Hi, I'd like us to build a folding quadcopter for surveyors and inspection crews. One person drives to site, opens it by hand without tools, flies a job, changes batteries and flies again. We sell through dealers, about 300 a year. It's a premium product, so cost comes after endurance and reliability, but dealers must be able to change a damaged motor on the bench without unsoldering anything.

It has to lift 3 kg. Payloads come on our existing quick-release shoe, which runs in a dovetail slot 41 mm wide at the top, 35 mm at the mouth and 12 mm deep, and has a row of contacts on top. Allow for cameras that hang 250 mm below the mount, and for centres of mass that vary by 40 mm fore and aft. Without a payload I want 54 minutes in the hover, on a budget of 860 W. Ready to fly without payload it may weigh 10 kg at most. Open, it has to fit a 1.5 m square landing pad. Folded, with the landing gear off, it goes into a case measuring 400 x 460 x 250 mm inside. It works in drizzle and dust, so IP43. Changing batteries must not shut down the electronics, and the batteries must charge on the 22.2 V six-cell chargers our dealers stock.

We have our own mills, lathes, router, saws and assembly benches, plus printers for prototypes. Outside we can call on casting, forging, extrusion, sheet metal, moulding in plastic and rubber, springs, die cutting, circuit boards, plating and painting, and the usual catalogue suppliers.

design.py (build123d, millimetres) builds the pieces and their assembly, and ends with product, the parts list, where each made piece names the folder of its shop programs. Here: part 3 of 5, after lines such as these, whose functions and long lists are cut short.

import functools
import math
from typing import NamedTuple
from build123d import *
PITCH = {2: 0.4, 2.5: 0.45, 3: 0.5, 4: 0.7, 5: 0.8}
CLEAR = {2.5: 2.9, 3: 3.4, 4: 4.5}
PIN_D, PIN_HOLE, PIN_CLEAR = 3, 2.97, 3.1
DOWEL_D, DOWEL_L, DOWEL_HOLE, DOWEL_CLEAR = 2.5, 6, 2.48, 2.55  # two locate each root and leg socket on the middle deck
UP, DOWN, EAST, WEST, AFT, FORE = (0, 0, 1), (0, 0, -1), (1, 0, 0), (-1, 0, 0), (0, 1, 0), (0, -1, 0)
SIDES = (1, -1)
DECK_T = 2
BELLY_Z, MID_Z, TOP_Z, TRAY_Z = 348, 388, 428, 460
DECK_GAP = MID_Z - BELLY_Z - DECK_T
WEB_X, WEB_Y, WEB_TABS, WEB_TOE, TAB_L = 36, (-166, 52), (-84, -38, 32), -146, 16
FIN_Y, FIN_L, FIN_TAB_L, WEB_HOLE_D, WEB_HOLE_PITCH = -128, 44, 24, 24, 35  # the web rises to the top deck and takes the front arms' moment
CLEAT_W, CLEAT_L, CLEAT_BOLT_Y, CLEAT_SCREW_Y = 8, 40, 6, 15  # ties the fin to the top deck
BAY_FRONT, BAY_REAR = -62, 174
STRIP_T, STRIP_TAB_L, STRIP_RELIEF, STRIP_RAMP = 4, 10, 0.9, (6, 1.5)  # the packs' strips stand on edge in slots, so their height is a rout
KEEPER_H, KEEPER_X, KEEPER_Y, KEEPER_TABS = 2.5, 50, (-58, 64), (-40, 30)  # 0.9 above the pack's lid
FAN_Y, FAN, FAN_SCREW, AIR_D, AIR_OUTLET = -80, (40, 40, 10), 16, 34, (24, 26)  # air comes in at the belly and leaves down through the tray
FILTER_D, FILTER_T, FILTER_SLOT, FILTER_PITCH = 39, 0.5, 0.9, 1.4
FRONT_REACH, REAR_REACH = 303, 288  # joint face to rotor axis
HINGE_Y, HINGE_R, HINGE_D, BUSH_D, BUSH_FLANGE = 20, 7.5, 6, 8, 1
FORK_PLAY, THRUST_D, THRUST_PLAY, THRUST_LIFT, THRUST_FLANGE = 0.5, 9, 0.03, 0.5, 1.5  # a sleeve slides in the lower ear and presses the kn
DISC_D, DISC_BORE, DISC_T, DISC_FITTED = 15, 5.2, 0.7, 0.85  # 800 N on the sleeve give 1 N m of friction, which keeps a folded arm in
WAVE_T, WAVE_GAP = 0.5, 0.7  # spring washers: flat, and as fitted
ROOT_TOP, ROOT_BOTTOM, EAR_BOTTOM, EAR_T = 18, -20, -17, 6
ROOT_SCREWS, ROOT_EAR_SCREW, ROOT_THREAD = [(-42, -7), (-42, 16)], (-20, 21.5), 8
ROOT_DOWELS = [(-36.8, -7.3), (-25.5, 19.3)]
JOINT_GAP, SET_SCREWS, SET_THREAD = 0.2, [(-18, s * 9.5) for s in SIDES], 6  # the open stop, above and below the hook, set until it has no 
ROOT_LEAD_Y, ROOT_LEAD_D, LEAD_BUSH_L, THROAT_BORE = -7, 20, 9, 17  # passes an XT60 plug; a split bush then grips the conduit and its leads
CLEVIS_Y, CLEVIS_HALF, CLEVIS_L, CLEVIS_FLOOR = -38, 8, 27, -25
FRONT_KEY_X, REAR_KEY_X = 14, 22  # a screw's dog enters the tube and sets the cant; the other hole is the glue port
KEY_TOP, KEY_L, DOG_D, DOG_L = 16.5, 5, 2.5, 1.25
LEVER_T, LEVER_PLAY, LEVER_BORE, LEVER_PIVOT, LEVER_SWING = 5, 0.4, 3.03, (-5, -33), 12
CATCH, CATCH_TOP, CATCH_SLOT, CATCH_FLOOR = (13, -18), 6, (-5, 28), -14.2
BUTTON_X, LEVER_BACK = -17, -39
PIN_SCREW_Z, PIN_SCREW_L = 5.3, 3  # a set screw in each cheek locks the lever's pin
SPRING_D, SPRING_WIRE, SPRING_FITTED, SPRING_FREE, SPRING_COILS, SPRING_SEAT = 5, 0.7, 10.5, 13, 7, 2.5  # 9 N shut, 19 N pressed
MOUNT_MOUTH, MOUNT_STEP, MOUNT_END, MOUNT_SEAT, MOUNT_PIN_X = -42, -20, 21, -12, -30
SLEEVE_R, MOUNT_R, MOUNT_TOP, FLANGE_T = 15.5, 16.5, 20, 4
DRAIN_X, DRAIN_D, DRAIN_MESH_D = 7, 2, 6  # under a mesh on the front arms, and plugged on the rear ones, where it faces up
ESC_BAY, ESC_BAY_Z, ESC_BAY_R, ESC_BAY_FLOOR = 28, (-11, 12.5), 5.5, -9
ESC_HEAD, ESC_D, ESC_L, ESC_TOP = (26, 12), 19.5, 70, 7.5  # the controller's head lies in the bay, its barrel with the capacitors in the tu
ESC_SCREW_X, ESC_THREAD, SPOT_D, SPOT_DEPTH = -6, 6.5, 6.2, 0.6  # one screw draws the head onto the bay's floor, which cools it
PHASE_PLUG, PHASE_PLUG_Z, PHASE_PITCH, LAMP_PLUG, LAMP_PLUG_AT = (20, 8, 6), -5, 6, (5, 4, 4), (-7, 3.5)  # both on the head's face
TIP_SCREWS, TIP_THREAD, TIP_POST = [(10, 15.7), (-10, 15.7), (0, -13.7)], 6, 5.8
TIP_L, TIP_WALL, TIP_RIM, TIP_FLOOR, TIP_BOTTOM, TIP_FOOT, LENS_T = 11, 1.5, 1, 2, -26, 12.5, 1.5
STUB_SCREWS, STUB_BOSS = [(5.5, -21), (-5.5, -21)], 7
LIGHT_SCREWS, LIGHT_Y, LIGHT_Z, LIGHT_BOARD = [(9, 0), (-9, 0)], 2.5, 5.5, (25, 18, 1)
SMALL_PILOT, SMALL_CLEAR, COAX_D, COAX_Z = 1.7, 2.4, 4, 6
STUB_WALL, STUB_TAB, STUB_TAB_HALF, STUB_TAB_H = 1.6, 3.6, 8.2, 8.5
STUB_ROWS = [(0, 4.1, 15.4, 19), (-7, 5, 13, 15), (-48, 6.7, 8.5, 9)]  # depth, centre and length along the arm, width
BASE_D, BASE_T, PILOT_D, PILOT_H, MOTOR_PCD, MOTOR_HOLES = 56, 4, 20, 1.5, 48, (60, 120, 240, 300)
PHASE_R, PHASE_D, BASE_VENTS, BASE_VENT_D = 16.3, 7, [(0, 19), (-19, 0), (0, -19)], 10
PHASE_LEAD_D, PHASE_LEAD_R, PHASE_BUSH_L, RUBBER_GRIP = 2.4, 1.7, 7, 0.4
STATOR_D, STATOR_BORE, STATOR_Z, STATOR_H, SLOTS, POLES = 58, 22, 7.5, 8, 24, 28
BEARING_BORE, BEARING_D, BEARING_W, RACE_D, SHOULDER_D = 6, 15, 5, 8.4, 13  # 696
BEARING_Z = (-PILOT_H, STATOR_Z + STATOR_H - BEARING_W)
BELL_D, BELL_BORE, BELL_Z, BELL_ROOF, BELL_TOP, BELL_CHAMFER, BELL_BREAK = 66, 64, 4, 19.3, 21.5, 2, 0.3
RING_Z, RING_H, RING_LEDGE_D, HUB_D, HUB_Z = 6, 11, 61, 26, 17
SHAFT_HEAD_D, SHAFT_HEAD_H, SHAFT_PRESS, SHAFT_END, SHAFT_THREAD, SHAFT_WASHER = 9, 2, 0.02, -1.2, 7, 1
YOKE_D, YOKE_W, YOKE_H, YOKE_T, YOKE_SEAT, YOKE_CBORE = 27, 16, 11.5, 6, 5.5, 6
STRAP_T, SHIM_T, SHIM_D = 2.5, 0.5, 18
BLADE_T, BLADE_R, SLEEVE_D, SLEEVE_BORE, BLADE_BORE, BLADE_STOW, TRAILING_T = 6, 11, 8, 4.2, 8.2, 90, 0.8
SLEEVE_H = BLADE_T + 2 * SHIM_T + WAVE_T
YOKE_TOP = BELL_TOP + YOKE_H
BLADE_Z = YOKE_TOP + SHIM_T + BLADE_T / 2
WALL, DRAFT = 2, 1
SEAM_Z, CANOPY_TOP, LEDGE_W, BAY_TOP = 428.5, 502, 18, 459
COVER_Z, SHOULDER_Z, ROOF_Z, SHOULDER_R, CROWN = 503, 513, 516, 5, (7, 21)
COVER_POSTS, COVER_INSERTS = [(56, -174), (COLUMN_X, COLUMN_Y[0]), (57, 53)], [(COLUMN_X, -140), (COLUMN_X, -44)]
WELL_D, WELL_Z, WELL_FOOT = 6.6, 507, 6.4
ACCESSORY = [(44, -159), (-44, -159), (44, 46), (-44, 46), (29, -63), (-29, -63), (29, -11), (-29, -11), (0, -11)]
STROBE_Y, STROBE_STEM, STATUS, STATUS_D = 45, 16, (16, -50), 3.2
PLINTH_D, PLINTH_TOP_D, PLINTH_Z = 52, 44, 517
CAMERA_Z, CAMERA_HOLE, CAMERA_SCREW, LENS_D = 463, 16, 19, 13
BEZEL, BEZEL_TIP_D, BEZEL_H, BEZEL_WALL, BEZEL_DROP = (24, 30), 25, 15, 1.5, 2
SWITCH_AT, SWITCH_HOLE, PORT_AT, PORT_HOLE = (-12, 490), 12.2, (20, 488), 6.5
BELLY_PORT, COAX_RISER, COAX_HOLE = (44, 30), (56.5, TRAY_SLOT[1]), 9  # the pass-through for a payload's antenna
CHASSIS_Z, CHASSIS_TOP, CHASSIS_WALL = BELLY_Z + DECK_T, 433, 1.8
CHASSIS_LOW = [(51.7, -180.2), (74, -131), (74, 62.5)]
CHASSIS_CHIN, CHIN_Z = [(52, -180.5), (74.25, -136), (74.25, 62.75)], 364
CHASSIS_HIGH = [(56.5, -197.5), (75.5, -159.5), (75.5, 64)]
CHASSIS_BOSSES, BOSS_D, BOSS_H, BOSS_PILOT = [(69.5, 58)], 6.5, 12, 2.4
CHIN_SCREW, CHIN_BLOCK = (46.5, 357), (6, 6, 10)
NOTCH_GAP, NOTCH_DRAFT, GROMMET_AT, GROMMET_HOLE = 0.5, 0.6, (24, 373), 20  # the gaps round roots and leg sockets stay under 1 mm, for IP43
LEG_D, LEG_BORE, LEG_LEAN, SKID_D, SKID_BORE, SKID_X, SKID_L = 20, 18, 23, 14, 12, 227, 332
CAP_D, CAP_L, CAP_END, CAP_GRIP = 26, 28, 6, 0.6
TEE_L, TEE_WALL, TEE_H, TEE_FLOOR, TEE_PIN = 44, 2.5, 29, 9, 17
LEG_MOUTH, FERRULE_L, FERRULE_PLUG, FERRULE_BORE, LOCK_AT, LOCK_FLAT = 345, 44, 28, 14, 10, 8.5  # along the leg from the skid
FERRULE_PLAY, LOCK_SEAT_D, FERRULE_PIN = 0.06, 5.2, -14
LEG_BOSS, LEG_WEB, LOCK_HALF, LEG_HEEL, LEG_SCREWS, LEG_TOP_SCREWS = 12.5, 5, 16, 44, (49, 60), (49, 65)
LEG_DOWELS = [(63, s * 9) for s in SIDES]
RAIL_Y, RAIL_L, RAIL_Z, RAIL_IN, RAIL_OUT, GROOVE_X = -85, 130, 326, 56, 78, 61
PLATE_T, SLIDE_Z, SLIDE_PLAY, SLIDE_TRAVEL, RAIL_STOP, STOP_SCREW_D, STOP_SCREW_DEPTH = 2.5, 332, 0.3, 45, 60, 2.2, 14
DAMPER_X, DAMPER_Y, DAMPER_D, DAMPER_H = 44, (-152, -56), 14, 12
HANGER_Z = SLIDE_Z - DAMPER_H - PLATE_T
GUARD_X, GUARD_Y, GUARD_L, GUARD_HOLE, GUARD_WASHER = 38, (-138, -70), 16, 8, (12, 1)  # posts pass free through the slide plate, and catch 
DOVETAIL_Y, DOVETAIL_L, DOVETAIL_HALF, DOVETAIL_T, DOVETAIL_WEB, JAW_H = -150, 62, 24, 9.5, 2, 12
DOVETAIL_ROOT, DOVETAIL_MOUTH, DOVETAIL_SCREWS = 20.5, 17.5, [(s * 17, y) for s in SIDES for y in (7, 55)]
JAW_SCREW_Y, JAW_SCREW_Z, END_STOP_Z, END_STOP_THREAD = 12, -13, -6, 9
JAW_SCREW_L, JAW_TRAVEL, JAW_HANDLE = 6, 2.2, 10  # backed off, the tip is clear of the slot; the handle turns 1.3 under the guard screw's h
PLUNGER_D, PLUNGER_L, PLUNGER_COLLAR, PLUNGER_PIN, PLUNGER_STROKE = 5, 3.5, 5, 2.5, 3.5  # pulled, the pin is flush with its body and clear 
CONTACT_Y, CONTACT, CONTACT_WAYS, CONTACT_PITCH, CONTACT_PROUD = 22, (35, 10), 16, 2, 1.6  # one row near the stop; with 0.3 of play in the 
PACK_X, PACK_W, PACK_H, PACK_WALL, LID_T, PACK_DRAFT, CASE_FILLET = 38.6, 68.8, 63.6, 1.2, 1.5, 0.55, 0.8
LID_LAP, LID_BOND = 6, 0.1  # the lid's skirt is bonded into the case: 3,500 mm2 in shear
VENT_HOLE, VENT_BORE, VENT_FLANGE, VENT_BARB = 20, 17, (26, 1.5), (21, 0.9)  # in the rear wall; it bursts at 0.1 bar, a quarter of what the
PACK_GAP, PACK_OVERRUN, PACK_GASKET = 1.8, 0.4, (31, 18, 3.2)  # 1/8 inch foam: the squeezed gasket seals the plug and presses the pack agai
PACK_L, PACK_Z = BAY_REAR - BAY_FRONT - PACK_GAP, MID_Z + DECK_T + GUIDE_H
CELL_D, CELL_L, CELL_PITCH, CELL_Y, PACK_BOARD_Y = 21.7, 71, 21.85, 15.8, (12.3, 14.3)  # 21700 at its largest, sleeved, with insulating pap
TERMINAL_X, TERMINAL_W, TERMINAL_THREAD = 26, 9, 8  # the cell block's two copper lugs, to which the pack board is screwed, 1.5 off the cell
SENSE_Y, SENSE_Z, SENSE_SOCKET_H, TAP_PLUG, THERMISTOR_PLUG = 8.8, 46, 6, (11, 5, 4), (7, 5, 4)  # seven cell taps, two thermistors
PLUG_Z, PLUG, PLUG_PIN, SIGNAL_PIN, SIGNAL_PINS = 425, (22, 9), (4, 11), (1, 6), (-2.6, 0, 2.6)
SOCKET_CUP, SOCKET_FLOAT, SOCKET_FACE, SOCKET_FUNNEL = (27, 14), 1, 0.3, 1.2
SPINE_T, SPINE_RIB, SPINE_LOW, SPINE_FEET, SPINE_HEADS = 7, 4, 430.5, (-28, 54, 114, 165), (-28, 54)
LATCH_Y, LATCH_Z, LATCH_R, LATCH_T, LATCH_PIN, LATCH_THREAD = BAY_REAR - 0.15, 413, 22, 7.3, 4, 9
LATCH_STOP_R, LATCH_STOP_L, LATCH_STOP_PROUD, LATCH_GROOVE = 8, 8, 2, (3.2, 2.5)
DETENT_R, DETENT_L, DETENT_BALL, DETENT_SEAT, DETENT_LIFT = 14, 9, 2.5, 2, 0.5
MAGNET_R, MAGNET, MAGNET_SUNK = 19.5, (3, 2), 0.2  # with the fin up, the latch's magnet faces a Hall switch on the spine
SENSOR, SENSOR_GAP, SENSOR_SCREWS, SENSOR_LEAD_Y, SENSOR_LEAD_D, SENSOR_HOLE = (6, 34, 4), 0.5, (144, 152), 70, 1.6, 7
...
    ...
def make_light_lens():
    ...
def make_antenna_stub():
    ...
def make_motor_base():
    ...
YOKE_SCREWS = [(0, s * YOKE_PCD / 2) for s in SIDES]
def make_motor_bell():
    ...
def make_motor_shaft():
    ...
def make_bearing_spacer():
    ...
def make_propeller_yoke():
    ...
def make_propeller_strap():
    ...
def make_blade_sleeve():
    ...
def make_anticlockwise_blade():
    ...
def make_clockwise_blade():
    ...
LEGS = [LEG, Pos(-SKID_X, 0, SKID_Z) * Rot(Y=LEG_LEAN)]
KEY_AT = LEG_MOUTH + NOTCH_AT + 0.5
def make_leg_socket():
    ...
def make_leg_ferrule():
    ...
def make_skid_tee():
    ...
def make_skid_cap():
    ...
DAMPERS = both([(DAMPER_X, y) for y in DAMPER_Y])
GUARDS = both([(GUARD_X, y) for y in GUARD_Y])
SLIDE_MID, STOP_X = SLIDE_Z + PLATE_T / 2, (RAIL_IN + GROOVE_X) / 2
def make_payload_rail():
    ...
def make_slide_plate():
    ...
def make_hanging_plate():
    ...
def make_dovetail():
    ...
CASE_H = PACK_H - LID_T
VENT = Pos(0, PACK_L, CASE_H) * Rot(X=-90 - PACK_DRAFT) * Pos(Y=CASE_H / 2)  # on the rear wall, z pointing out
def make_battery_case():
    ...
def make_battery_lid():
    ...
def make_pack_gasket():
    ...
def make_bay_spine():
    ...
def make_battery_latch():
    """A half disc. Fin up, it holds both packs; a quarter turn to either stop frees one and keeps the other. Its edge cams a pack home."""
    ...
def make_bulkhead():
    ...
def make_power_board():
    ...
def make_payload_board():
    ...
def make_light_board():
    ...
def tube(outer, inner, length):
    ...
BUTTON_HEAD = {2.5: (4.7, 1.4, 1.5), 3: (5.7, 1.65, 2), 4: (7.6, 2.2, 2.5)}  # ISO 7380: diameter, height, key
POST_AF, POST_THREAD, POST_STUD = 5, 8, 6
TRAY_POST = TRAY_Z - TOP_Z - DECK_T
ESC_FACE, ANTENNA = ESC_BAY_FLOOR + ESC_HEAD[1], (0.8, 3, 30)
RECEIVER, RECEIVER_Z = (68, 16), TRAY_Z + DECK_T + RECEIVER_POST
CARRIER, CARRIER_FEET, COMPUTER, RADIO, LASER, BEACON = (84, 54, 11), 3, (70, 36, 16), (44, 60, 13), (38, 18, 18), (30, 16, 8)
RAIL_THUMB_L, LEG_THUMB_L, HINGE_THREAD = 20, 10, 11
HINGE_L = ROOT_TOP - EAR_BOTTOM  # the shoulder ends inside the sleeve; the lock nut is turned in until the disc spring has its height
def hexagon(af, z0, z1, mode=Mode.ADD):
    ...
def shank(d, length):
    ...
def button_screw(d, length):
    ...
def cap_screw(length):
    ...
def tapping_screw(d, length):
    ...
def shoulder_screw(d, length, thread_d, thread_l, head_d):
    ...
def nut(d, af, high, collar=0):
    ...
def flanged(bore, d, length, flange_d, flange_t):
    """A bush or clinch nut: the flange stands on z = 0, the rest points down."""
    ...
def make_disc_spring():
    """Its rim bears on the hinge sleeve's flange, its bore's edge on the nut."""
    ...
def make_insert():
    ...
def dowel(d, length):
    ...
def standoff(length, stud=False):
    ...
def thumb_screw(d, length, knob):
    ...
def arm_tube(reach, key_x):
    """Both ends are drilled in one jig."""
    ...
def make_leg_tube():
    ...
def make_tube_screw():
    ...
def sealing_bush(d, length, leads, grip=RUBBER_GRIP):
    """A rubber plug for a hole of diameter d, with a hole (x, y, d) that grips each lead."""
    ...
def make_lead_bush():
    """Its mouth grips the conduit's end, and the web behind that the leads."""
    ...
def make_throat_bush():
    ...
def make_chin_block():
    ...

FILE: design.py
def make_fan():
    bore, hub, high = FAN[0] - 2, 18, FAN[2]
    with BuildPart() as fan:
        block(*centred(FAN, 0), 0, high, 3)
        hole((0, 0, 0), UP, bore, high)
        hole(level(FAN_SCREWS, 0), UP, CLEAR[3], high)
        rod((0, 0, 1), UP, hub, high - 1)
        with Locations((0, 0, high - 0.6)), PolarLocations(0, 2, angular_range=180):
            Box(bore + 1, 2, 1.2)
        with Locations((0, 0, high / 2 - 0.3)), PolarLocations(hub / 2 + 4, 7):
            Box(10.5, 8, 0.8, rotation=(35, 0, 0))
    return fan.part


def make_air_filter(d=FILTER_D, opening=AIR_D):
    """Also the drains' mesh, where a single bar leaves two openings of 0.75."""
    with BuildPart() as mesh:
        with BuildSketch():
            with GridLocations(FILTER_PITCH, 0, int(opening / FILTER_PITCH), 1):
                Rectangle(FILTER_PITCH - FILTER_SLOT, opening + 1)
            Circle(d / 2, mode=Mode.INTERSECT)
            add(Circle(d / 2, mode=Mode.PRIVATE) - Circle(opening / 2, mode=Mode.PRIVATE))
        extrude(amount=FILTER_T)
    return mesh.part


def make_latch_detent():
    with BuildPart() as plunger:
        shank(4, DETENT_L)
        hole((0, 0, 0), DOWN, DETENT_BALL + 0.04, DETENT_BALL)
    return plunger.part


def make_detent_ball():
    with BuildPart() as ball:
        Sphere(DETENT_BALL / 2)
    return ball.part


def make_latch_sensor():
    front = LATCH_Y - SENSOR_GAP - SENSOR[1]
    with BuildPart() as sensor:
        block(*centred(SENSOR, front + SENSOR[1] / 2), 0, SENSOR[2], 1)
        hole([(0, y, 0) for y in SENSOR_SCREWS], UP, CLEAR[2.5], SENSOR[2])
    return sensor.part


def plug_nose(size, grown=0):
    """A plug's nose and its socket: one end is round and the other square, so that it fits one way only."""
    x, y = (side / 2 - 0.6 + grown for side in size[:2])
    return outline([(-x, -y, 0.3), (x, -y, 0.8 * y), (x, y, 0.8 * y), (-x, y, 0.3)])


@functools.cache
def cable_plug(size):
    """The body stands on z = 0, the nose points down."""
    with BuildPart() as plug:
        block(*centred(size, 0), 0, size[2], 0.8)
        prism(plug_nose(size, 0.02), 0.5 - size[2], 0)
    return plug.part


def plug_socket(place, size):
    prism(plug_nose(size), -size[2], 0, Mode.SUBTRACT, Plane(place))


ESC_SOCKETS = [Location(Plane((ESC_FACE, *at), x_dir=AFT, z_dir=EAST)) for at in ((0, PHASE_PLUG_Z), LAMP_PLUG_AT)]


def make_speed_controller():
    """The flat on its barrel lets the coaxial lead by."""
    with BuildPart() as controller:
        rod((ESC_FACE, 0, 0), WEST, ESC_D, ESC_L)
        block(ESC_FACE - ESC_L, ESC_FACE, -ESC_D, ESC_D, ESC_TOP, ESC_D, mode=Mode.SUBTRACT)
        prism(rectangle(-ESC_HEAD[0] / 2, ESC_HEAD[0] / 2, ESC_BAY_Z[0], ESC_TOP, ESC_BAY_R), ESC_BAY_FLOOR, ESC_FACE, plane=Plane.YZ)
        hole((ESC_SCREW_X, 0, ESC_BAY_Z[0]), UP, 3, ESC_THREAD)
        for place, size in zip(ESC_SOCKETS, (PHASE_PLUG, LAMP_PLUG)):
            plug_socket(place, size)
    return controller.part


def make_stator():
    r, low = STATOR_D / 2, BASE_T + 0.6
    with BuildPart() as stator:
        with BuildSketch(Plane.XY.offset(STATOR_Z)):
            Circle(r)
            Circle(r - 1.2, mode=Mode.SUBTRACT)
            with PolarLocations(r, SLOTS, 180 / SLOTS):
                Rectangle(4, 1.6, mode=Mode.SUBTRACT)
            Circle(17.5)
            with PolarLocations(22.5, SLOTS):
                Rectangle(11.5, 2.6)
            Circle(STATOR_BORE / 2 + 0.02, mode=Mode.SUBTRACT)
        extrude(amount=STATOR_H)
        with Locations((0, 0, STATOR_Z + STATOR_H / 2)), PolarLocations(23, SLOTS):
            Box(8.5, 4.4, STATOR_H + 2 * (STATOR_Z - low))
    return stator.part


def make_magnet_ring():
    with BuildPart() as ring:
        with BuildSketch():
            Circle(BELL_BORE / 2 - 0.04)
            Circle(BELL_BORE / 2 - 1.2, mode=Mode.SUBTRACT)
            with PolarLocations(STATOR_D / 2 + 1.2, POLES):
                Rectangle(1.6, 5.4)
        extrude(amount=RING_H)
    return ring.part


def unit(size, holes=(), lift=0, plugs=()):
    """A cased electronic unit on z = 0 with M3 threads in its underside; plugs are its sockets, (x, y, z, size)."""
    with BuildPart() as case:
        block(*centred(size, 0), lift, lift + size[2], 2)
        for x, y in holes:
            if lift:
                rod((x, y, 0), UP, 6, lift)
            hole((x, y, 0), UP, 3, 5)
        for *at, extent in plugs:
            with Locations(tuple(at)):
                Box(*extent)
    return case.part


def make_flight_controller():
    top = CARRIER_FEET + CARRIER[2]
    with BuildPart() as autopilot:
        add(unit(CARRIER, AUTOPILOT_SCREWS, CARRIER_FEET, [*((x, s * CARRIER[1] / 2, CARRIER_PORT_Z, (9, 4, 5)) for s in SIDES for x in (-PORT_PITCH, 0, PORT_PITCH)),
                                                           *((s * CARRIER[0] / 2, 0, CARRIER_PORT_Z, (4, 13, 5)) for s in SIDES), *((s * LAMP_PORT_X, STATUS[1] - AUTOPILOT_Y, top, (5, 6, 4)) for s in SIDES),
                                                           (LATCH_PORT_X, CARRIER[1] / 2, CARRIER_PORT_Z, (6, 4, 5))]))
        block(-19, 19, -19, 19, top, top + 22, 3)
    return autopilot.part


def make_satellite_receiver():
    with BuildPart() as receiver:
        turned([(0, 0), (RECEIVER[0] / 2, 0), (RECEIVER[0] / 2, RECEIVER[1], 6), (0, RECEIVER[1])])
        with BuildSketch():
            SlotCenterToCenter(2 * RECEIVER_EAR, 9)
            with GridLocations(2 * RECEIVER_EAR, 0, 2, 1):
                Circle(CLEAR[3] / 2, mode=Mode.SUBTRACT)
        extrude(amount=2)
        block(-5, 5, -3, 3, -4, 0)
    return receiver.part


def make_computer():
    with BuildPart() as computer:
        add(unit(COMPUTER, COMPUTER_SCREWS, plugs=[*((x, y * COMPUTER[1] / 2, COMPUTER_PORT_Z, (9, 4, 5)) for x, y in ((0, 1), (UPLINK_X, 1), (0, -1), (PORT_PITCH, -1))), (PORT_PITCH, 13, COMPUTER[2], (9, 5, 4))]))
        with Locations((0, -5, COMPUTER[2])), GridLocations(6, 0, 10, 1):
            Box(3.5, COMPUTER[1] - 10, 8, mode=Mode.SUBTRACT)
    return computer.part


def make_nose_camera():
    with BuildPart() as camera:
        block(-11, 11, -23, 23, -WALL - 2, -WALL, 3)
        block(-11, 11, -11 - BEZEL_DROP, 11 - BEZEL_DROP, -WALL - 16, -WALL - 2, 2)
        rod((0, -BEZEL_DROP, -WALL), UP, LENS_D, WALL + BEZEL_H - 0.7)
        hole((0, -BEZEL_DROP, BEZEL_H - 0.7), DOWN, LENS_D - 3, 1, 55)
        for s in SIDES:
            hole((0, s * CAMERA_SCREW, 0), DOWN, SMALL_CLEAR, 5)
    return camera.part


@functools.cache
def panel_part(d, inside, flange_d, flange_t, crown_d, crown_h):
    """A switch, lamp or socket that passes through a wall whose outer face is z = 0."""
    with BuildPart() as part:
        turned([(0, -inside), (d / 2, -inside), (d / 2, 0), (flange_d / 2, 0), (flange_d / 2, flange_t, flange_t / 2), (crown_d / 2, flange_t), (crown_d / 2, flange_t + crown_h, min(crown_h, crown_d / 2) * 0.8), (0, flange_t + crown_h)])
    return part.part

def make_grommet():
    grip, r = CHASSIS_WALL / 2 + 0.1, GROMMET_HOLE / 2
    with BuildPart() as grommet:
        turned([(r - 1.2, -2.5), (r + 1.2, -2.5), (r + 1.2, -grip), (r, -grip), (r, grip), (r + 1.2, grip), (r + 1.2, 2.5), (r - 1.2, 2.5)])
        with BuildSketch():
            Circle(r - 1)
            SlotCenterToCenter(XT60_PINS, 3.2, rotation=90, mode=Mode.SUBTRACT)
        extrude(amount=0.4, both=True)
    return grommet.part


def make_isolator():
    with BuildPart() as isolator:
        turned([(0, 0), (DAMPER_D / 2, 0), (DAMPER_D / 2, 2), (DAMPER_D / 2 - 2.5, DAMPER_H / 2, 4), (DAMPER_D / 2, DAMPER_H - 2), (DAMPER_D / 2, DAMPER_H), (0, DAMPER_H)])
        hole((0, 0, 0), UP, 3, 4.5)
        hole((0, 0, DAMPER_H), DOWN, 3, 4.5)
    return isolator.part


def grub_screw(d, length):
    with BuildPart() as screw:
        shank(d, length)
        hexagon(d / 2, -0.39 * length, 0, Mode.SUBTRACT)
    return screw.part


def make_dovetail_lever():
    with BuildPart() as lever:
        shank(4, JAW_SCREW_L)
        rod((0, 0, 0), UP, 6, 3)
        block(-4, 4, -JAW_HANDLE, 4, 3, 11, 3)
    return lever.part


def make_plunger_body():
    with BuildPart() as body:
        shank(PLUNGER_D, PLUNGER_L)
        hexagon(PLUNGER_D + 1, 0, PLUNGER_COLLAR)
        hole((0, 0, -PLUNGER_L), UP, PLUNGER_PIN + 0.04, PLUNGER_L + PLUNGER_COLLAR)
    return body.part


def make_dovetail_plunger():
    """The pin and its pull tab."""
    nose = -PLUNGER_L - PLUNGER_STROKE
    with BuildPart() as plunger:
        turned([(0, nose), (PLUNGER_PIN / 2, nose, 0.8), (PLUNGER_PIN / 2, PLUNGER_COLLAR), (0, PLUNGER_COLLAR)])
        block(-4, 9, -8, 8, PLUNGER_COLLAR, PLUNGER_COLLAR + 2, 3)
    return plunger.part


def make_outlet_cap():
    with BuildPart() as cap:
        block(*centred([side + RUBBER_GRIP for side in XT30], 0), 0, 2 * BUNG_FLOOR, 1)
        block(*centred([side + 3 for side in XT30], 0), -BUNG_FLOOR, 0, 2)
    return cap.part


def make_payload_contacts():
    with BuildPart() as contacts:
        block(*centred(CONTACT, 0), -DOVETAIL_T, 0, 2.6)
        leaf = outline([(-2, -DOVETAIL_T), (-0.5, -DOVETAIL_T - CONTACT_PROUD), (0.5, -DOVETAIL_T - CONTACT_PROUD), (CONTACT[1] / 2, -DOVETAIL_T)])  # its ramp faces the shoe
        with GridLocations(CONTACT_PITCH, 0, CONTACT_WAYS, 1):
            prism(leaf, -0.6, 0.6, plane=Plane.YZ)
    return contacts.part


CELL_RISE = CELL_PITCH * math.sqrt(3) / 2
TERMINALS = both([(TERMINAL_X, CELL_D / 2 + CELL_RISE)])
TERMINAL_Y = PACK_BOARD_Y[1] - CELL_Y
SENSE_SOCKETS = [Pos(s * CELL_PITCH / 2, SENSE_Y, SENSE_Z) for s in SIDES]


def make_cell_block():  # 6S4P
    rise, r = CELL_RISE, CELL_D / 2
    centres = [(k * CELL_PITCH, r + row * rise) for row, ks in enumerate(((-1, 0, 1), (-0.5, 0.5), (-1, 0, 1))) for k in ks]
    with BuildPart() as cells:
        with BuildSketch(Plane.XZ):
            with Locations(*centres):
                Circle(r)
            add(outline(symmetric([(CELL_PITCH, r), (CELL_PITCH / 2, r + rise), (CELL_PITCH, r + 2 * rise)])))
        extrude(amount=-3 * CELL_L)
        terminals = [(x, TERMINAL_Y, z) for x, z in TERMINALS]
        with Locations(*terminals):
            Box(TERMINAL_W, TERMINAL_THREAD + 2, TERMINAL_W, align=(Align.CENTER, Align.MIN, Align.CENTER))
        hole(terminals, AFT, 4, TERMINAL_THREAD)
    return cells.part


def make_pack_board():
    """The cup is bonded into the case's window. The socket floats in it on its leads, and its funnels find the plug's pins."""
    z, (d, length), face = PLUG_Z - PACK_Z, PLUG_PIN, -SOCKET_FACE
    with BuildPart() as bms:
        block(-30, 30, *PACK_BOARD_Y, LID_T, CASE_H - LID_LAP)
        hole([(x, PACK_BOARD_Y[0], LID_T + up) for x, up in TERMINALS], AFT, CLEAR[4], PACK_BOARD_Y[1] - PACK_BOARD_Y[0])
        for place, size in zip(SENSE_SOCKETS, (TAP_PLUG, THERMISTOR_PLUG)):
            with Locations(place):
                Box(size[0] + 1, 2 * (PACK_BOARD_Y[0] - SENSE_Y), SENSE_SOCKET_H, align=(Align.CENTER, Align.CENTER, Align.MAX))
            plug_socket(place, size)
        prism(rectangle(*centred(SOCKET_CUP, z), 2), -PACK_BOARD_Y[0], face, plane=Plane.XZ)
        prism(rectangle(*centred([side + 2 * SOCKET_FLOAT for side in PLUG], z), 2), -length, face, Mode.SUBTRACT, Plane.XZ)
        prism(rectangle(*centred(PLUG, z), 1), -length, face, plane=Plane.XZ)
        power = [(s * PLUG_PIN_X, SOCKET_FACE, z) for s in SIDES]
        hole(power, AFT, d + 0.02, length + 0.5)
        hole(power, AFT, d + 2 * SOCKET_FUNNEL, 2 * SOCKET_FUNNEL, 27)
        hole([(0, SOCKET_FACE, z + up) for up in SIGNAL_PINS], AFT, SIGNAL_PIN[0] + 0.1, SIGNAL_PIN[1] + 0.5)
    return bms.part


def make_pack_vent():
    """A rubber frame that snaps into the wall, and the membrane across it."""
    (flange_d, flange_t), (barb_d, barb_t), neck, wall = VENT_FLANGE, VENT_BARB, VENT_HOLE / 2, -PACK_WALL
    with BuildPart() as vent:
        turned([(VENT_BORE / 2, wall - barb_t), (neck - 0.3, wall - barb_t), (barb_d / 2, wall), (neck, wall), (neck, 0), (flange_d / 2, 0), (flange_d / 2, flange_t, 1), (VENT_BORE / 2, flange_t),
                (VENT_BORE / 2, 0.3), (0, 0.3), (0, 0), (VENT_BORE / 2, 0)])
    return vent.part


def make_pack_plug():
    reach, nose = POWER_STANDOFF + BULKHEAD_T, 1.2
    with BuildPart() as plug:
        block(*centred(PLUG, 0), -reach, 0, 2)
        rod(level(both([(PLUG_PIN_X, 0)]), -reach), DOWN, *PLUG_PIN)
        chamfer(plug.edges().group_by(Axis.Z)[0], nose)
        rod([(0, y, -reach) for y in SIGNAL_PINS], DOWN, *SIGNAL_PIN)
    return plug.part


def make_motor_socket():  # XT60
    with BuildPart() as socket:
        block(*centred(XT60, 0), 0, XT60[2], 1.5)
        block(*centred((XT60[0] - 2, XT60[1] - 2), 0), XT60[2] - XT60_PLUG, XT60[2], 1, Mode.SUBTRACT)
    return socket.part


def make_motor_plug():  # XT60
    with BuildPart() as plug:
        block(*centred(XT60, 0), 0, XT60_PLUG, 1.5)
        block(*centred((XT60[0] - 1.96, XT60[1] - 1.96), 0), 0.5 - XT60_PLUG, 0, 1)
    return plug.part


def slab(x, y, z):
    with BuildPart() as part:
        block(-x / 2, x / 2, -y / 2, y / 2, 0, z)
    return part.part


# ---------------------------------------------------------------- Where things stand

OVER = Rot(X=180)
BELLY_TOP, MID_TOP, TOP_TOP, TRAY_TOP = (z + DECK_T for z in (BELLY_Z, MID_Z, TOP_Z, TRAY_Z))
PACKS = [Pos(s * PACK_X, BAY_FRONT + PACK_GAP, PACK_Z) for s in SIDES]
POWER = Location(Plane((0, BAY_FRONT - POWER_STANDOFF, PLUG_Z), x_dir=EAST, z_dir=FORE))
MOTOR_SOCKETS = [POWER * Pos(x, MOTOR_SOCKET_Y, POWER_BOARD[2]) for x in MOTOR_SOCKET_X]
LATCH = Location(Plane((0, LATCH_Y, LATCH_Z), x_dir=WEST, z_dir=AFT))
DOVETAIL = Pos(0, DOVETAIL_Y, HANGER_Z)
JAWS = [DOVETAIL * Pos(s * (DOVETAIL_HALF + travel), JAW_SCREW_Y, JAW_SCREW_Z) * Rot(Y=s * 90) for s, travel in zip(SIDES, (JAW_TRAVEL, 0))]
RAILS = [Pos(0, RAIL_Y, 0) * Rot(Z=turn) for turn in (0, 180)]
SWITCHES = [canopy_wall(s, *SWITCH_AT) for s in SIDES]
PORTS, STROBE = [canopy_wall(1, *PORT_AT), Pos(*BELLY_PORT, BELLY_Z) * OVER], Pos(0, STROBE_Y, PLINTH_Z)
PANEL_Z = BELLY_TOP + PANEL_POST
RECEIVER_EARS = both([(RECEIVER_EAR, y) for y in RECEIVER_Y])
FREE_POSTS = both([COVER_POSTS[0], COVER_POSTS[2]])
PIVOTS = [pivot for arm in ARMS for pivot in arm.pivots]
PHASE_LEADS = [polar(PHASE_LEAD_R, turn) for turn in (0, 120, 240)]
GUARD_TOP = HANGER_Z + PLATE_T + GUARD_L
CHIN_Y = CHASSIS_LOW[0][1] + (CHASSIS_CHIN[0][1] - CHASSIS_LOW[0][1]) * (CHIN_SCREW[1] + BUTTON_HEAD[3][0] / 2 - CHASSIS_Z) / (CHIN_Z - CHASSIS_Z)
SHIM_Z = (YOKE_TOP, YOKE_TOP + SHIM_T + BLADE_T)
GROMMET_Y = CHASSIS_LOW[2][1] + (CHASSIS_HIGH[2][1] - CHASSIS_LOW[2][1]) * (GROMMET_AT[1] - CHASSIS_Z) / (CHASSIS_TOP - CHASSIS_Z) - CHASSIS_WALL / 2


def above(points, z):
    return [Pos(x, y, z) for x, y in points]


def below(points, z):
    return [Pos(x, y, z) * OVER for x, y in points]


def stub_frame(arm):
    return arm.tip * Pos(MOUNT_END, 0, TIP_BOTTOM)


def antenna_frame(arm):
    """The strip lies against the inside of the stub's outer wall."""
    (z0, x0), (z1, x1) = ((max(z, STUB_ROWS[-1][0] + STUB_WALL), x + long / 2 - STUB_WALL) for z, x, long, _ in STUB_ROWS[:0:-1])
    return stub_frame(arm) * Pos(x0, 0, z0) * Rot(Y=math.degrees(math.atan2(x1 - x0, z1 - z0))) * Pos(-ANTENNA[0] / 2, 0, 1)


def hinge_end(arm, top):
    """The upper or lower face of an arm's fork, z pointing away from it."""
    return arm.at(*HINGE, ROOT_TOP) if top != arm.rear else arm.at(*HINGE, EAR_BOTTOM) * OVER


def crosswise(place, length):
    """Lays a pin of this length along y, with its middle at a place."""
    return place * Pos(Y=length / 2) * Rot(X=90) * dowel(PIN_D, length)


def outward(arm):
    """Turns z to the latch's side of an arm."""
    return Rot(X=90 * arm.hand)


if __name__ == "__main__":
    m3x6, m4x8, small = button_screw(3, 6), button_screw(4, 8), tapping_screw(2.2, 6.5)
    web, guide, keeper, rail, isolator, grommet = make_side_web(), make_guide_strip(), make_keeper_strip(), make_payload_rail(), make_isolator(), make_grommet()
    lever, spring, hinge_screw, mount, housing, lens, light = make_latch_lever(), make_latch_spring(), shoulder_screw(HINGE_D, HINGE_L, 5, HINGE_THREAD, 11), make_motor_mount(), make_tip_housing(), make_light_lens(), make_light_board()
    base, stator, bell, magnets, shaft, spacer = make_motor_base(), make_stator(), make_motor_bell(), make_magnet_ring(), make_motor_shaft(), make_bearing_spacer()
    inner_ring, outer_ring = tube(8.9, BEARING_BORE, BEARING_W), tube(BEARING_D, 9.3, BEARING_W)
    yoke, strap, sleeve, shim, wave = make_propeller_yoke(), make_propeller_strap(), make_blade_sleeve(), tube(SHIM_D, BLADE_BORE, SHIM_T), tube(14, 8.4, WAVE_T)
    set_screw, pin_screw, left_socket, clockwise = grub_screw(4, 5), grub_screw(2.5, PIN_SCREW_L), make_left_arm_socket(), make_clockwise_blade()
    stub, antenna, esc, end_washer = make_antenna_stub(), slab(*ANTENNA), make_speed_controller(), tube(9, 3.2, SHAFT_WASHER)
    leg_socket, ferrule, tee, cap, leg, skid = make_leg_socket(), make_leg_ferrule(), make_skid_tee(), make_skid_cap(), make_leg_tube(), tube(SKID_D, SKID_BORE, SKID_L)
    case, lid, cells, pack_board, plug, receiver = make_battery_case(), make_battery_lid(), make_cell_block(), make_pack_board(), make_pack_plug(), make_satellite_receiver()
    insert, clinch_post, disc_spring = make_insert(), tube(CLINCH_D, 3, POWER_STANDOFF), make_disc_spring()
    cleat, chin_block, air_filter, pack_gasket, hinge_sleeve, throat_bush, tube_screw = make_fin_cleat(), make_chin_block(), make_air_filter(), make_pack_gasket(), make_hinge_sleeve(), make_throat_bush(), make_tube_screw()
    lead_bush, vent, outlet_cap = make_lead_bush(), make_pack_vent(), make_outlet_cap()
    phase_bush = sealing_bush(PHASE_D, PHASE_BUSH_L, [(x, y, PHASE_LEAD_D) for x, y in PHASE_LEADS])
    front_tube, rear_tube, m3x8, m3x16, lock_nut = arm_tube(FRONT_REACH, FRONT_KEY_X), arm_tube(REAR_REACH, REAR_KEY_X), button_screw(3, 8), button_screw(3, 16), nut(3, 5.5, 2.4, 1.6)
    cleat_bolts = [Pos(s * CLEAT_X, FIN_Y + t * CLEAT_BOLT_Y, CLEAT_Z) * Rot(Y=s * 90) for s in SIDES for t in SIDES]
    assembly = Compound(children=[
        Pos(Z=BELLY_Z) * make_belly_deck(),  # Belly deck-1
        Pos(Z=MID_Z) * make_middle_deck(),  # Middle deck-1
        Pos(Z=TOP_Z) * make_top_deck(),  # Top deck-1
        Pos(Z=TRAY_Z) * make_avionics_tray(),  # Avionics tray-1
        *[Location(Plane.YZ) * Pos(0, BELLY_TOP, s * WEB_X - DECK_T / 2) * web for s in SIDES],  # Side web
        *[Pos(s * CLEAT_X, FIN_Y, CLEAT_Z) * cleat for s in SIDES],  # Fin cleat
        *[place * Pos(Z=CLEAT_W / 2) * m3x16 for place in cleat_bolts],  # Cleat bolt
        *[place * Pos(Z=-CLEAT_W / 2 - DECK_T) * OVER * lock_nut for place in cleat_bolts],  # Cleat nut
        *[place * m3x8 for place in above(CLEAT_SCREWS, TOP_TOP)],  # Cleat screw
        Pos() * make_chassis(),  # Chassis-1
        *[place * chin_block for place in above(CHIN_BLOCKS, BELLY_TOP)],  # Chin block
        *[place * m3x6 for place in below(CHIN_BLOCKS, BELLY_Z) + [Pos(x, CHIN_Y, z) * Rot(X=90) for x, z in both([CHIN_SCREW])]],  # Chin screw
        *[place * tapping_screw(2.9, 9.5) for place in below(both(CHASSIS_BOSSES), BELLY_Z)],  # Chassis screw
        *[Pos(x, GROMMET_Y, z) * Rot(X=89) * grommet for x, z in both([GROMMET_AT])],  # Grommet
        *[place * standoff(DECK_GAP) for place in above(COLUMNS, BELLY_TOP) + above(FREE_POSTS, TRAY_TOP)],  # Standoff
        *[place * standoff(DECK_GAP, True) for place in above(COLUMNS[:2], MID_TOP) + above(COLUMNS[:2], TRAY_TOP)],  # Stud standoff
        *[place * standoff(TRAY_POST, True) for place in above(COLUMNS[:2], TOP_TOP)],  # Tray standoff
        *[place * m3x6 for place in above(COLUMNS[2:], MID_TOP) + below(FREE_POSTS, TRAY_Z)],  # Standoff screw
        Pos() * make_canopy(),  # Canopy-1
        Pos() * make_top_cover(),  # Top cover-1
        Pos(Z=CANOPY_TOP) * make_cover_gasket(),  # Cover gasket-1
        *[place * insert for place in above(both(COVER_INSERTS), CANOPY_TOP) + above(ACCESSORY, ROOF_Z)],  # Insert
        *[place * button_screw(3, 12) for place in above(both(COVER_POSTS), WELL_Z)],  # Cover screw
        *[place * button_screw(3, 10) for place in above(both(COVER_INSERTS), WELL_Z)],  # Insert screw
        NOSE_FACE * make_camera_bezel(),  # Camera bezel-1
        NOSE_FACE * make_nose_camera(),  # Nose camera-1
        *[NOSE_FACE * Pos(0, s * CAMERA_SCREW, -WALL - 2) * OVER * tapping_screw(2.2, 9.5) for s in SIDES],  # Camera screw
        SWITCHES[0] * panel_part(12, 15, 15, 2, 11, 3),  # Motor stop button-1
        SWITCHES[1] * panel_part(12, 15, 15, 2, 11, 3),  # Power button-1
        *[place * Pos(Z=-WALL) * OVER * nut(12, 14, 2) for place in SWITCHES],  # Button nut
        *[place * panel_part(6.35, 10, 9, 1.5, 6, 4) for place in PORTS],  # Coaxial port
        *[place * Pos(Z=-wall) * OVER * nut(6.35, 8, 2) for place, wall in zip(PORTS, (WALL, DECK_T))],  # Port nut
        STROBE * panel_part(STROBE_STEM, 9, 30, 1, 20, 1.5),  # Strobe-1
        *[place * panel_part(STATUS_D - 0.1, 8, 5, 0.6, 3.6, 0.8) for place in above(both([STATUS]), ROOF_Z)],  # Status lamp
        Pos(0, AUTOPILOT_Y, TRAY_TOP) * make_flight_controller(),  # Flight controller-1
        *[Pos(0, y, RECEIVER_Z) * receiver for y in RECEIVER_Y],  # Satellite receiver
        *[place * standoff(RECEIVER_POST) for place in above(RECEIVER_EARS, TRAY_TOP)],  # Receiver post
        *[place * m3x6 for place in below(RECEIVER_EARS, TRAY_Z) + above(RECEIVER_EARS, RECEIVER_Z + 2)],  # Receiver screw
        Pos(BEACON_X, BEACON_Y, TRAY_TOP) * unit(BEACON, BEACON_SCREWS),  # Identification beacon-1
        *[place * m3x6 for place in below(shifted(AUTOPILOT_SCREWS, AUTOPILOT_Y) + shifted(BEACON_SCREWS, BEACON_Y, BEACON_X), TRAY_Z)],  # Tray unit screw
        Pos(0, COMPUTER_Y, TOP_TOP) * make_computer(),  # Computer-1
        *[place * m3x6 for place in below(shifted(COMPUTER_SCREWS, COMPUTER_Y), TOP_Z)],  # Computer screw
        Pos(0, RADIO_Y, BELLY_TOP) * unit(RADIO, RADIO_SCREWS, plugs=[(x, y - RADIO_Y, RADIO[2], (6, 6, 4)) for x, y in RADIO_PORTS]),  # Radio-1
        Pos(0, LASER_Y, BELLY_TOP) * unit(LASER, LASER_SCREWS, plugs=[(0, 0, 0, (14, 8, 4)), (0, -LASER[1] / 2, LASER[2] - 2, (8, 4, 4))]),  # Laser altimeter-1
        *[place * m3x6 for place in below(shifted(RADIO_SCREWS, RADIO_Y) + shifted(LASER_SCREWS, LASER_Y) + shifted(PANEL_SCREWS, PANEL_Y), BELLY_Z)],  # Belly unit screw
        Pos(0, FAN_Y, BELLY_TOP) * make_fan(),  # Fan-1
        *[place * m3x16 for place in below(shifted(FAN_SCREWS, FAN_Y), BELLY_Z)],  # Fan screw
        *[place * nut(3, 5.5, 2.4) for place in above(shifted(FAN_SCREWS, FAN_Y), BELLY_TOP + FAN[2])],  # Fan nut
        *[place * air_filter for place in below([(0, FAN_Y)], BELLY_Z) + above(both([AIR_OUTLET]), TRAY_TOP)],  # Air filter
        *[place * standoff(PANEL_POST) for place in above(shifted(PANEL_SCREWS, PANEL_Y), BELLY_TOP)],  # Panel post
        Pos(0, PANEL_Y, PANEL_Z + PANEL[2]) * OVER * make_payload_board(),  # Payload board-1
        *[place * m3x6 for place in above(shifted(PANEL_SCREWS, PANEL_Y), PANEL_Z + PANEL[2])],  # Panel screw
        Pos(0, PANEL_Y, BELLY_Z) * make_panel_bung(),  # Panel bung-1
        *[place * outlet_cap for place in above(shifted(OUTLETS, PANEL_Y), BELLY_Z - 2 * BUNG_FLOOR)],  # Outlet cap
        Pos() * make_bulkhead(),  # Bulkhead-1
        *[place * flanged(3, CLINCH_D, 0.9, 6.3, 1.5) for place in above(both([BULKHEAD_SCREW]), MID_TOP + BULKHEAD_T) + below(both([BULKHEAD_SCREW]), TRAY_Z - BULKHEAD_T)],  # Clinch nut
        *[place * m3x6 for place in below(both([BULKHEAD_SCREW]), MID_Z) + above(both([BULKHEAD_SCREW]), TRAY_TOP)],  # Bulkhead screw
        *[POWER * place * clinch_post for place in above(POWER_HOLES, -POWER_STANDOFF)],  # Clinch standoff
        POWER * make_power_board(),  # Power board-1
        *[POWER * place * m3x6 for place in above(POWER_HOLES, POWER_BOARD[2])],  # Board screw
        *[POWER * Pos(s * PACK_X, 0, 0) * plug for s in SIDES],  # Pack plug
        *[Pos(s * PACK_X, BAY_FRONT, PLUG_Z) * Rot(X=-90) * pack_gasket for s in SIDES],  # Pack gasket
        *[place * make_motor_socket() for place in MOTOR_SOCKETS],  # Motor socket
        *[place * Pos(Z=XT60[2]) * make_motor_plug() for place in MOTOR_SOCKETS],  # Motor plug
        *[POWER * place * slab(*MOTOR_FUSE) for place in above(both(FUSE_PLACES), POWER_BOARD[2])],  # Motor fuse
        Pos() * make_bay_spine(),  # Bay spine-1
        *[place * m4x8 for place in below([(0, y) for y in SPINE_FEET], MID_Z) + above([(0, y) for y in SPINE_HEADS], TRAY_TOP)],  # Spine screw
        *[Location(Plane.YZ) * Pos(0, MID_TOP, s * x - STRIP_T / 2) * guide for s in SIDES for x in GUIDE_X],  # Guide strip
        *[Location(Plane.YZ) * Pos(0, TRAY_Z, s * KEEPER_X + STRIP_T / 2) * OVER * keeper for s in SIDES],  # Keeper strip
        LATCH * make_battery_latch(),  # Battery latch-1
        LATCH * Pos(Z=LATCH_T) * tube(8, 4.3, WAVE_T),  # Latch washer-1
        LATCH * Pos(Z=LATCH_T + WAVE_GAP) * shoulder_screw(LATCH_PIN, LATCH_T + WAVE_GAP, 3, 7, 7),  # Latch screw-1
        LATCH * Pos(0, LATCH_STOP_R, LATCH_STOP_PROUD - LATCH_STOP_L) * dowel(PIN_D, LATCH_STOP_L),  # Latch stop pin-1
        LATCH * Pos(Y=DETENT_R) * make_latch_detent(),  # Latch detent-1
        LATCH * Pos(0, DETENT_R, DETENT_LIFT - DETENT_BALL / 2) * make_detent_ball(),  # Detent ball-1
        LATCH * Pos(0, MAGNET_R, MAGNET_SUNK) * dowel(*MAGNET),  # Latch magnet-1
        Pos(Z=SPINE_LOW) * make_latch_sensor(),  # Latch sensor-1
        *[Pos(0, y, SPINE_LOW + SENSOR[2]) * button_screw(2.5, 8) for y in SENSOR_SCREWS],  # Sensor screw
        Pos(0, SENSOR_LEAD_Y, TRAY_Z) * sealing_bush(SENSOR_HOLE, DECK_T + 1, [(0, 0, SENSOR_LEAD_D)], 2 * RUBBER_GRIP),  # Sensor bush-1
        *[pack * case for pack in PACKS],  # Battery case
        *[pack * Pos(Z=CASE_H) * lid for pack in PACKS],  # Battery lid
        *[pack * Pos(0, CELL_Y, LID_T) * cells for pack in PACKS],  # Cell block
        *[pack * pack_board for pack in PACKS],  # Pack board
        *[pack * Pos(x, PACK_BOARD_Y[0], LID_T + z) * Rot(X=90) * m4x8 for pack in PACKS for x, z in TERMINALS],  # Terminal screw
        *[pack * SENSE_SOCKETS[0] * cable_plug(TAP_PLUG) for pack in PACKS],  # Tap plug
        *[pack * SENSE_SOCKETS[1] * cable_plug(THERMISTOR_PLUG) for pack in PACKS],  # Thermistor plug
        *[pack * VENT * vent for pack in PACKS],  # Pack vent
        FRONT[0].root * make_front_right_root(),  # Front right root-1
        FRONT[1].root * make_front_left_root(),  # Front left root-1
        REAR[0].root * make_rear_right_root(),  # Rear right root-1
        REAR[1].root * make_rear_left_root(),  # Rear left root-1
        *[arm.at(x, y, ROOT_TOP + DECK_T) * m4x8 for arm in ARMS for x, y in ROOT_SCREWS],  # Root screw
        *[arm.at(x, y, ROOT_BOTTOM - DECK_T) * OVER * m4x8 for arm in ARMS for x, y in [*ROOT_SCREWS, ROOT_EAR_SCREW]],  # Middle deck screw
        *[arm.at(x, y, ROOT_BOTTOM - DECK_T) * dowel(DOWEL_D, DOWEL_L) for arm in ARMS for x, y in ROOT_DOWELS],  # Root dowel
        *[arm.at(0, ROOT_LEAD_Y) * Rot(X=0 if arm.hand > 0 else 180) * Rot(Y=-90) * lead_bush for arm in ARMS],  # Lead bush
        *[arm.root * make_right_arm_socket() for arm in ARMS[::2]],  # Right arm socket
        *[arm.root * left_socket for arm in ARMS[1::2]],  # Left arm socket

        *[place * flanged(HINGE_D + 0.02, BUSH_D, 7, 12, BUSH_FLANGE) for arm in ARMS for place in (arm.at(*HINGE, KNUCKLE_Z[1]), arm.at(*HINGE, KNUCKLE_Z[0]) * OVER)],  # Hinge bush
        *[arm.at(JOINT_GAP, 0) * Rot(Y=90) * throat_bush for arm in ARMS],  # Throat bush
        *[hinge_end(arm, False) * Pos(Z=THRUST_LIFT) * hinge_sleeve for arm in ARMS],  # Hinge sleeve
        *[hinge_end(arm, False) * Pos(Z=THRUST_LIFT + THRUST_FLANGE) * disc_spring for arm in ARMS],  # Hinge spring
        *[arm.at(0, y, z) * Rot(Y=-90) * set_screw for arm in ARMS for y, z in SET_SCREWS],  # Stop screw
        *[hinge_end(arm, True) * hinge_screw for arm in ARMS],  # Hinge screw
        *[hinge_end(arm, False) * Pos(Z=THRUST_LIFT + THRUST_FLANGE + DISC_FITTED) * nut(5, 8, 4.7, 1.5) for arm in ARMS],  # Hinge nut
        *[arm.at(*CATCH, CATCH_TOP - 20) * dowel(PIN_D, 20) for arm in ARMS],  # Catch pin
        *[arm.root * Rot(X=0 if arm.hand > 0 else 180) * lever for arm in ARMS],  # Latch lever
        *[arm.at(*LEVER_PIVOT, -CLEVIS_HALF) * dowel(PIN_D, 2 * CLEVIS_HALF) for arm in ARMS],  # Lever pin
        *[arm.at(*LEVER_PIVOT, s * PIN_SCREW_Z) * outward(arm) * Pos(Z=PIN_D / 2 + PIN_SCREW_L) * pin_screw for arm in ARMS for s in SIDES],  # Pin screw
        *[arm.at(BUTTON_X, LEVER_BACK) * outward(arm) * button_screw(2.5, 8) for arm in ARMS],  # Latch button
        *[arm.at(BUTTON_X, CLEVIS_FLOOR + SPRING_SEAT) * outward(arm) * spring for arm in ARMS],  # Latch spring
        *[arm.tip * Pos(X=MOUNT_SEAT) * Rot(Y=-90) * front_tube for arm in FRONT],  # Front arm tube
        *[arm.tip * Pos(X=MOUNT_SEAT) * Rot(Y=-90) * rear_tube for arm in REAR],  # Rear arm tube
        *[arm.tip * Pos((REAR_KEY_X if arm.rear else FRONT_KEY_X) - arm.reach, 0, KEY_TOP) * tube_screw for arm in ARMS],  # Tube screw
        *[arm.tip * mount for arm in ARMS],  # Motor mount
        *[arm.tip * Pos(MOUNT_PIN_X, s * SLEEVE_R, 0) * Rot(X=-s * 90) * button_screw(3, 4) for arm in ARMS for s in SIDES],  # Mount screw
        *[arm.tip * esc for arm in ARMS],  # Speed controller
        *[arm.tip * Pos(ESC_SCREW_X, 0, SPOT_DEPTH - MOUNT_R) * OVER * button_screw(3, 10) for arm in ARMS],  # Controller screw
        *[arm.tip * ESC_SOCKETS[0] * cable_plug(PHASE_PLUG) for arm in ARMS],  # Phase plug
        *[arm.tip * ESC_SOCKETS[1] * cable_plug(LAMP_PLUG) for arm in ARMS],  # Lamp plug
        *[arm.tip * Pos(DRAIN_X, 0, SPOT_DEPTH - MOUNT_R) * OVER * panel_part(DRAIN_D + RUBBER_GRIP, 4, 4, 0.5, 3, 0.3) for arm in REAR],  # Drain plug
        *[arm.tip * Pos(DRAIN_X, 0, SPOT_DEPTH - MOUNT_R) * OVER * make_air_filter(DRAIN_MESH_D, DRAIN_D) for arm in FRONT],  # Drain mesh
        *[arm.housing * housing for arm in ARMS],  # Tip housing
        *[arm.housing * place * button_screw(2.5, 16) for arm in ARMS for place in above(TIP_SCREWS, TIP_L)],  # Tip screw
        *[arm.housing * Pos(0, LIGHT_Y, LIGHT_Z) * light for arm in ARMS],  # Light board
        *[arm.housing * place * small for arm in ARMS for place in above(shifted(LIGHT_SCREWS, LIGHT_Y), LIGHT_Z + LIGHT_BOARD[2])],  # Light screw
        *[arm.housing * Pos(Z=TIP_L - LENS_T) * lens for arm in ARMS],  # Light lens
        *[stub_frame(arm) * stub for arm in FRONT],  # Antenna stub
        *[antenna_frame(arm) * antenna for arm in FRONT],  # Antenna
        *[arm.housing * place * tapping_screw(2.2, 9.5) for arm in FRONT for place in below(STUB_SCREWS, -STUB_TAB)],  # Stub screw
        *[arm.housing * place * small for arm in REAR for place in below(STUB_SCREWS, 0)],  # Blanking screw
        *[arm.housing * Pos(0, TIP_BOTTOM, COAX_Z) * Rot(X=90) * panel_part(COAX_D + 0.4, 3, 6, 0.5, 4, 0.3) for arm in REAR],  # Blanking plug
        *[arm.motor * base for arm in ARMS],  # Motor base
        *[arm.motor * place * cap_screw(8) for arm in ARMS for place in below(MOTOR_SCREWS, -FLANGE_T)],  # Motor screw
        *[arm.motor * Pos(PHASE_R, 0, BASE_T) * OVER * phase_bush for arm in ARMS],  # Phase bush
        *[arm.motor * stator for arm in ARMS],  # Stator
        *[arm.motor * Pos(Z=z) * outer_ring for arm in ARMS for z in BEARING_Z],  # Bearing outer ring
        *[arm.rotor * Pos(Z=z) * inner_ring for arm in ARMS for z in BEARING_Z],  # Bearing inner ring
        *[arm.rotor * Pos(Z=BEARING_Z[0] + BEARING_W) * spacer for arm in ARMS],  # Bearing spacer
        *[arm.motor * Pos(Z=BEARING_Z[0] + BEARING_W) * tube(BEARING_D - 0.2, 12, WAVE_T) for arm in ARMS],  # Bearing spring
        *[arm.rotor * bell for arm in ARMS],  # Motor bell
        *[arm.rotor * Pos(Z=RING_Z) * magnets for arm in ARMS],  # Magnet ring
        *[arm.rotor * shaft for arm in ARMS],  # Motor shaft
        *[arm.rotor * Pos(Z=BEARING_Z[0] - SHAFT_WASHER) * end_washer for arm in ARMS],  # Shaft washer
        *[arm.rotor * Pos(Z=BEARING_Z[0] - SHAFT_WASHER) * OVER * m3x6 for arm in ARMS],  # Shaft screw
        *[arm.rotor * Pos(Z=BELL_TOP) * yoke for arm in ARMS],  # Propeller yoke
        *[arm.rotor * place * cap_screw(10) for arm in ARMS for place in above(YOKE_SCREWS, BELL_TOP + YOKE_SEAT)],  # Yoke screw
        *[pivot * Pos(Z=YOKE_TOP) * sleeve for pivot in PIVOTS],  # Blade sleeve
        *[pivot * Pos(Z=z) * shim for pivot in PIVOTS for z in SHIM_Z],  # Blade shim
        *[pivot * Pos(Z=SHIM_Z[1] + SHIM_T) * wave for pivot in PIVOTS],  # Wave washer
        *[pivot * Pos(Z=BLADE_Z) * Rot(X=180 * arm.rear) * clockwise for arm in ARMS if arm.spin < 0 for pivot in arm.pivots],  # Clockwise blade
        *[pivot * Pos(Z=BLADE_Z) * Rot(X=180 * arm.rear) * make_anticlockwise_blade() for arm in ARMS if arm.spin > 0 for pivot in arm.pivots],  # Anticlockwise blade
        *[arm.rotor * Pos(Z=YOKE_TOP + SLEEVE_H) * strap for arm in ARMS],  # Propeller strap
        *[pivot * Pos(Z=YOKE_TOP + SLEEVE_H + STRAP_T) * button_screw(4, 16) for pivot in PIVOTS],  # Blade screw
        *[Rot(Z=turn) * leg_socket for turn in (0, 180)],  # Leg socket
        *[place * m4x8 for place in below(both([(x, 0) for x in LEG_SCREWS]), BELLY_Z) + above(both([(x, 0) for x in LEG_TOP_SCREWS]), MID_TOP)],  # Leg socket screw
        *[Pos(s * x, y, MID_TOP - DOWEL_L) * dowel(DOWEL_D, DOWEL_L) for s in SIDES for x, y in LEG_DOWELS],  # Leg dowel
        *[crosswise(place * Pos(Z=KEY_AT), 24) for place in LEGS],  # Leg key
        *[place * Pos(0, LOCK_FLAT + LEG_THUMB_L, LEG_MOUTH + LOCK_AT) * Rot(X=-90) * thumb_screw(5, LEG_THUMB_L, 16) for place in LEGS],  # Leg thumb screw
        *[place * Pos(Z=LEG_MOUTH) * ferrule for place in LEGS],  # Leg ferrule
        *[place * Pos(Z=TEE_FLOOR) * leg for place in LEGS],  # Leg tube
        *[place * tee for place in LEGS],  # Skid tee
        *[crosswise(place * Pos(Z=LEG_MOUTH + FERRULE_PIN), LEG_D) for place in LEGS],  # Ferrule pin
        *[crosswise(place * Pos(Z=TEE_PIN), 24) for place in LEGS],  # Tee pin
        *[place * Pos(Y=SKID_L / 2) * Rot(X=90) * skid for place in LEGS],  # Skid tube
        *[place * Pos(Y=s * (SKID_L / 2 + CAP_END - CAP_L)) * Rot(X=-s * 90) * cap for place in LEGS for s in SIDES],  # Skid cap
        *[place * rail for place in RAILS],  # Payload rail
        *[place * Pos(STOP_X, s * RAIL_STOP, RAIL_Z + 2) * OVER * tapping_screw(STOP_SCREW_D, 9.5) for place in RAILS for s in SIDES],  # Rail stop screw
        *[place * tube(7, 3.2, 0.5) for place in below(COLUMNS, RAIL_Z)],  # Rail washer
        *[place * cap_screw(30) for place in below(COLUMNS, RAIL_Z - 0.5)],  # Rail screw
        *[place * Pos(GROOVE_X - SLIDE_PLAY + RAIL_THUMB_L, 0, SLIDE_MID) * Rot(Y=90) * thumb_screw(4, RAIL_THUMB_L, 18) for place in RAILS],  # Rail thumb screw
        Pos(Z=SLIDE_Z) * make_slide_plate(),  # Slide plate-1
        *[place * isolator for place in above(DAMPERS, SLIDE_Z - DAMPER_H)],  # Isolator
        Pos(Z=HANGER_Z) * make_hanging_plate(),  # Hanging plate-1
        *[place * m3x6 for place in above(DAMPERS, SLIDE_Z + PLATE_T) + below(DAMPERS, HANGER_Z)],  # Isolator screw
        *[place * standoff(GUARD_L) for place in above(GUARDS, HANGER_Z + PLATE_T)],  # Guard post
        *[place * tube(GUARD_WASHER[0], 3.2, GUARD_WASHER[1]) for place in above(GUARDS, GUARD_TOP)],  # Guard washer
        *[place * m3x8 for place in above(GUARDS, GUARD_TOP + GUARD_WASHER[1]) + below(GUARDS, HANGER_Z)],  # Guard screw
        DOVETAIL * make_dovetail(),  # Dovetail-1
        *[DOVETAIL * place * button_screw(3, 10) for place in above(DOVETAIL_SCREWS, PLATE_T)],  # Dovetail screw
        DOVETAIL * Pos(Z=END_STOP_Z) * Rot(X=90) * panel_part(4, 8, 12, 1.2, 7, 1),  # Dovetail stop-1
        JAWS[0] * make_dovetail_lever(),  # Dovetail lever-1
        JAWS[1] * make_plunger_body(),  # Plunger body-1
        JAWS[1] * make_dovetail_plunger(),  # Dovetail plunger-1
        DOVETAIL * Pos(Y=CONTACT_Y) * make_payload_contacts(),  # Payload contacts-1
    ])

    def made(material, finish, **more):
        return {"material": material, "finish": finish, **more}

    def bought(name, finish=None, grams=None, material=None, threads=None):
        return {key: value for key, value in {"bought": name, "finish": finish, "grams": grams, "material": material, "threads": threads}.items() if value}

    def thread(d, z0, z1, at=(0, 0), male=False, pitch=None):
        return {"male": male, "d": d, "pitch": pitch or PITCH[d], "from": [*at, z0], "to": [*at, z1]}

    def post(length, stud=False):
        ends = [thread(3, length, length - POST_THREAD), thread(3, 0, -POST_STUD, male=True) if stud else thread(3, 0, POST_THREAD)] if length > 2 * POST_THREAD else [thread(3, 0, length)]
        return bought(f"hex standoff M3 x {length}, {'male-female' if stud else 'female-female'}", "black anodised aluminium", material="aluminium 6061-T6", threads=ends)

    def underside(holes):
        return [thread(3, 0, 5, at) for at in holes]

    def carbon(d, bore, length, drilled=""):
        return bought(f"carbon fibre tube {d} x {bore}, cut to {length:g}{drilled}", CARBON, round(math.pi / 4 * (d * d - bore * bore) * length * 1.55e-3), "carbon fibre")

    CARBON, GREY, WHITE, BLACK, ANODISED, BRIGHT = "#2e2f2f plastic", "#353131 plastic", "#e6eaea plastic", "#1a1a1a plastic", "#383334 anodised aluminium", "stainless steel"
    SHEET, ALLOY, NYLON = made("phenolic laminate", "#222323 plastic"), "aluminium 6061-T6", "PA6-GF30"
    MILLED, DARK = made(ALLOY, ANODISED), made(ALLOY, "#1e1f20 anodised aluminium")
    MOTOR = "frameless brushless outrunner motor 58 x 8, 24 slots, 28 magnets, 260 KV, 24 V 45 A"
    PLUNGER = "ball spring plunger M4 x 9, ball 2.5, stroke 0.8, 8.5 to 14 N"
    INDEXER = f"spring indexing plunger M{PLUNGER_D} with pull tab, pin {PLUNGER_PIN}, stroke {PLUNGER_STROKE}, 3 to 10 N"
    M3X6, M4X8 = bought("ISO7380 M3x6", "blackened steel"), bought("ISO7380 M4x8", "blackened steel")
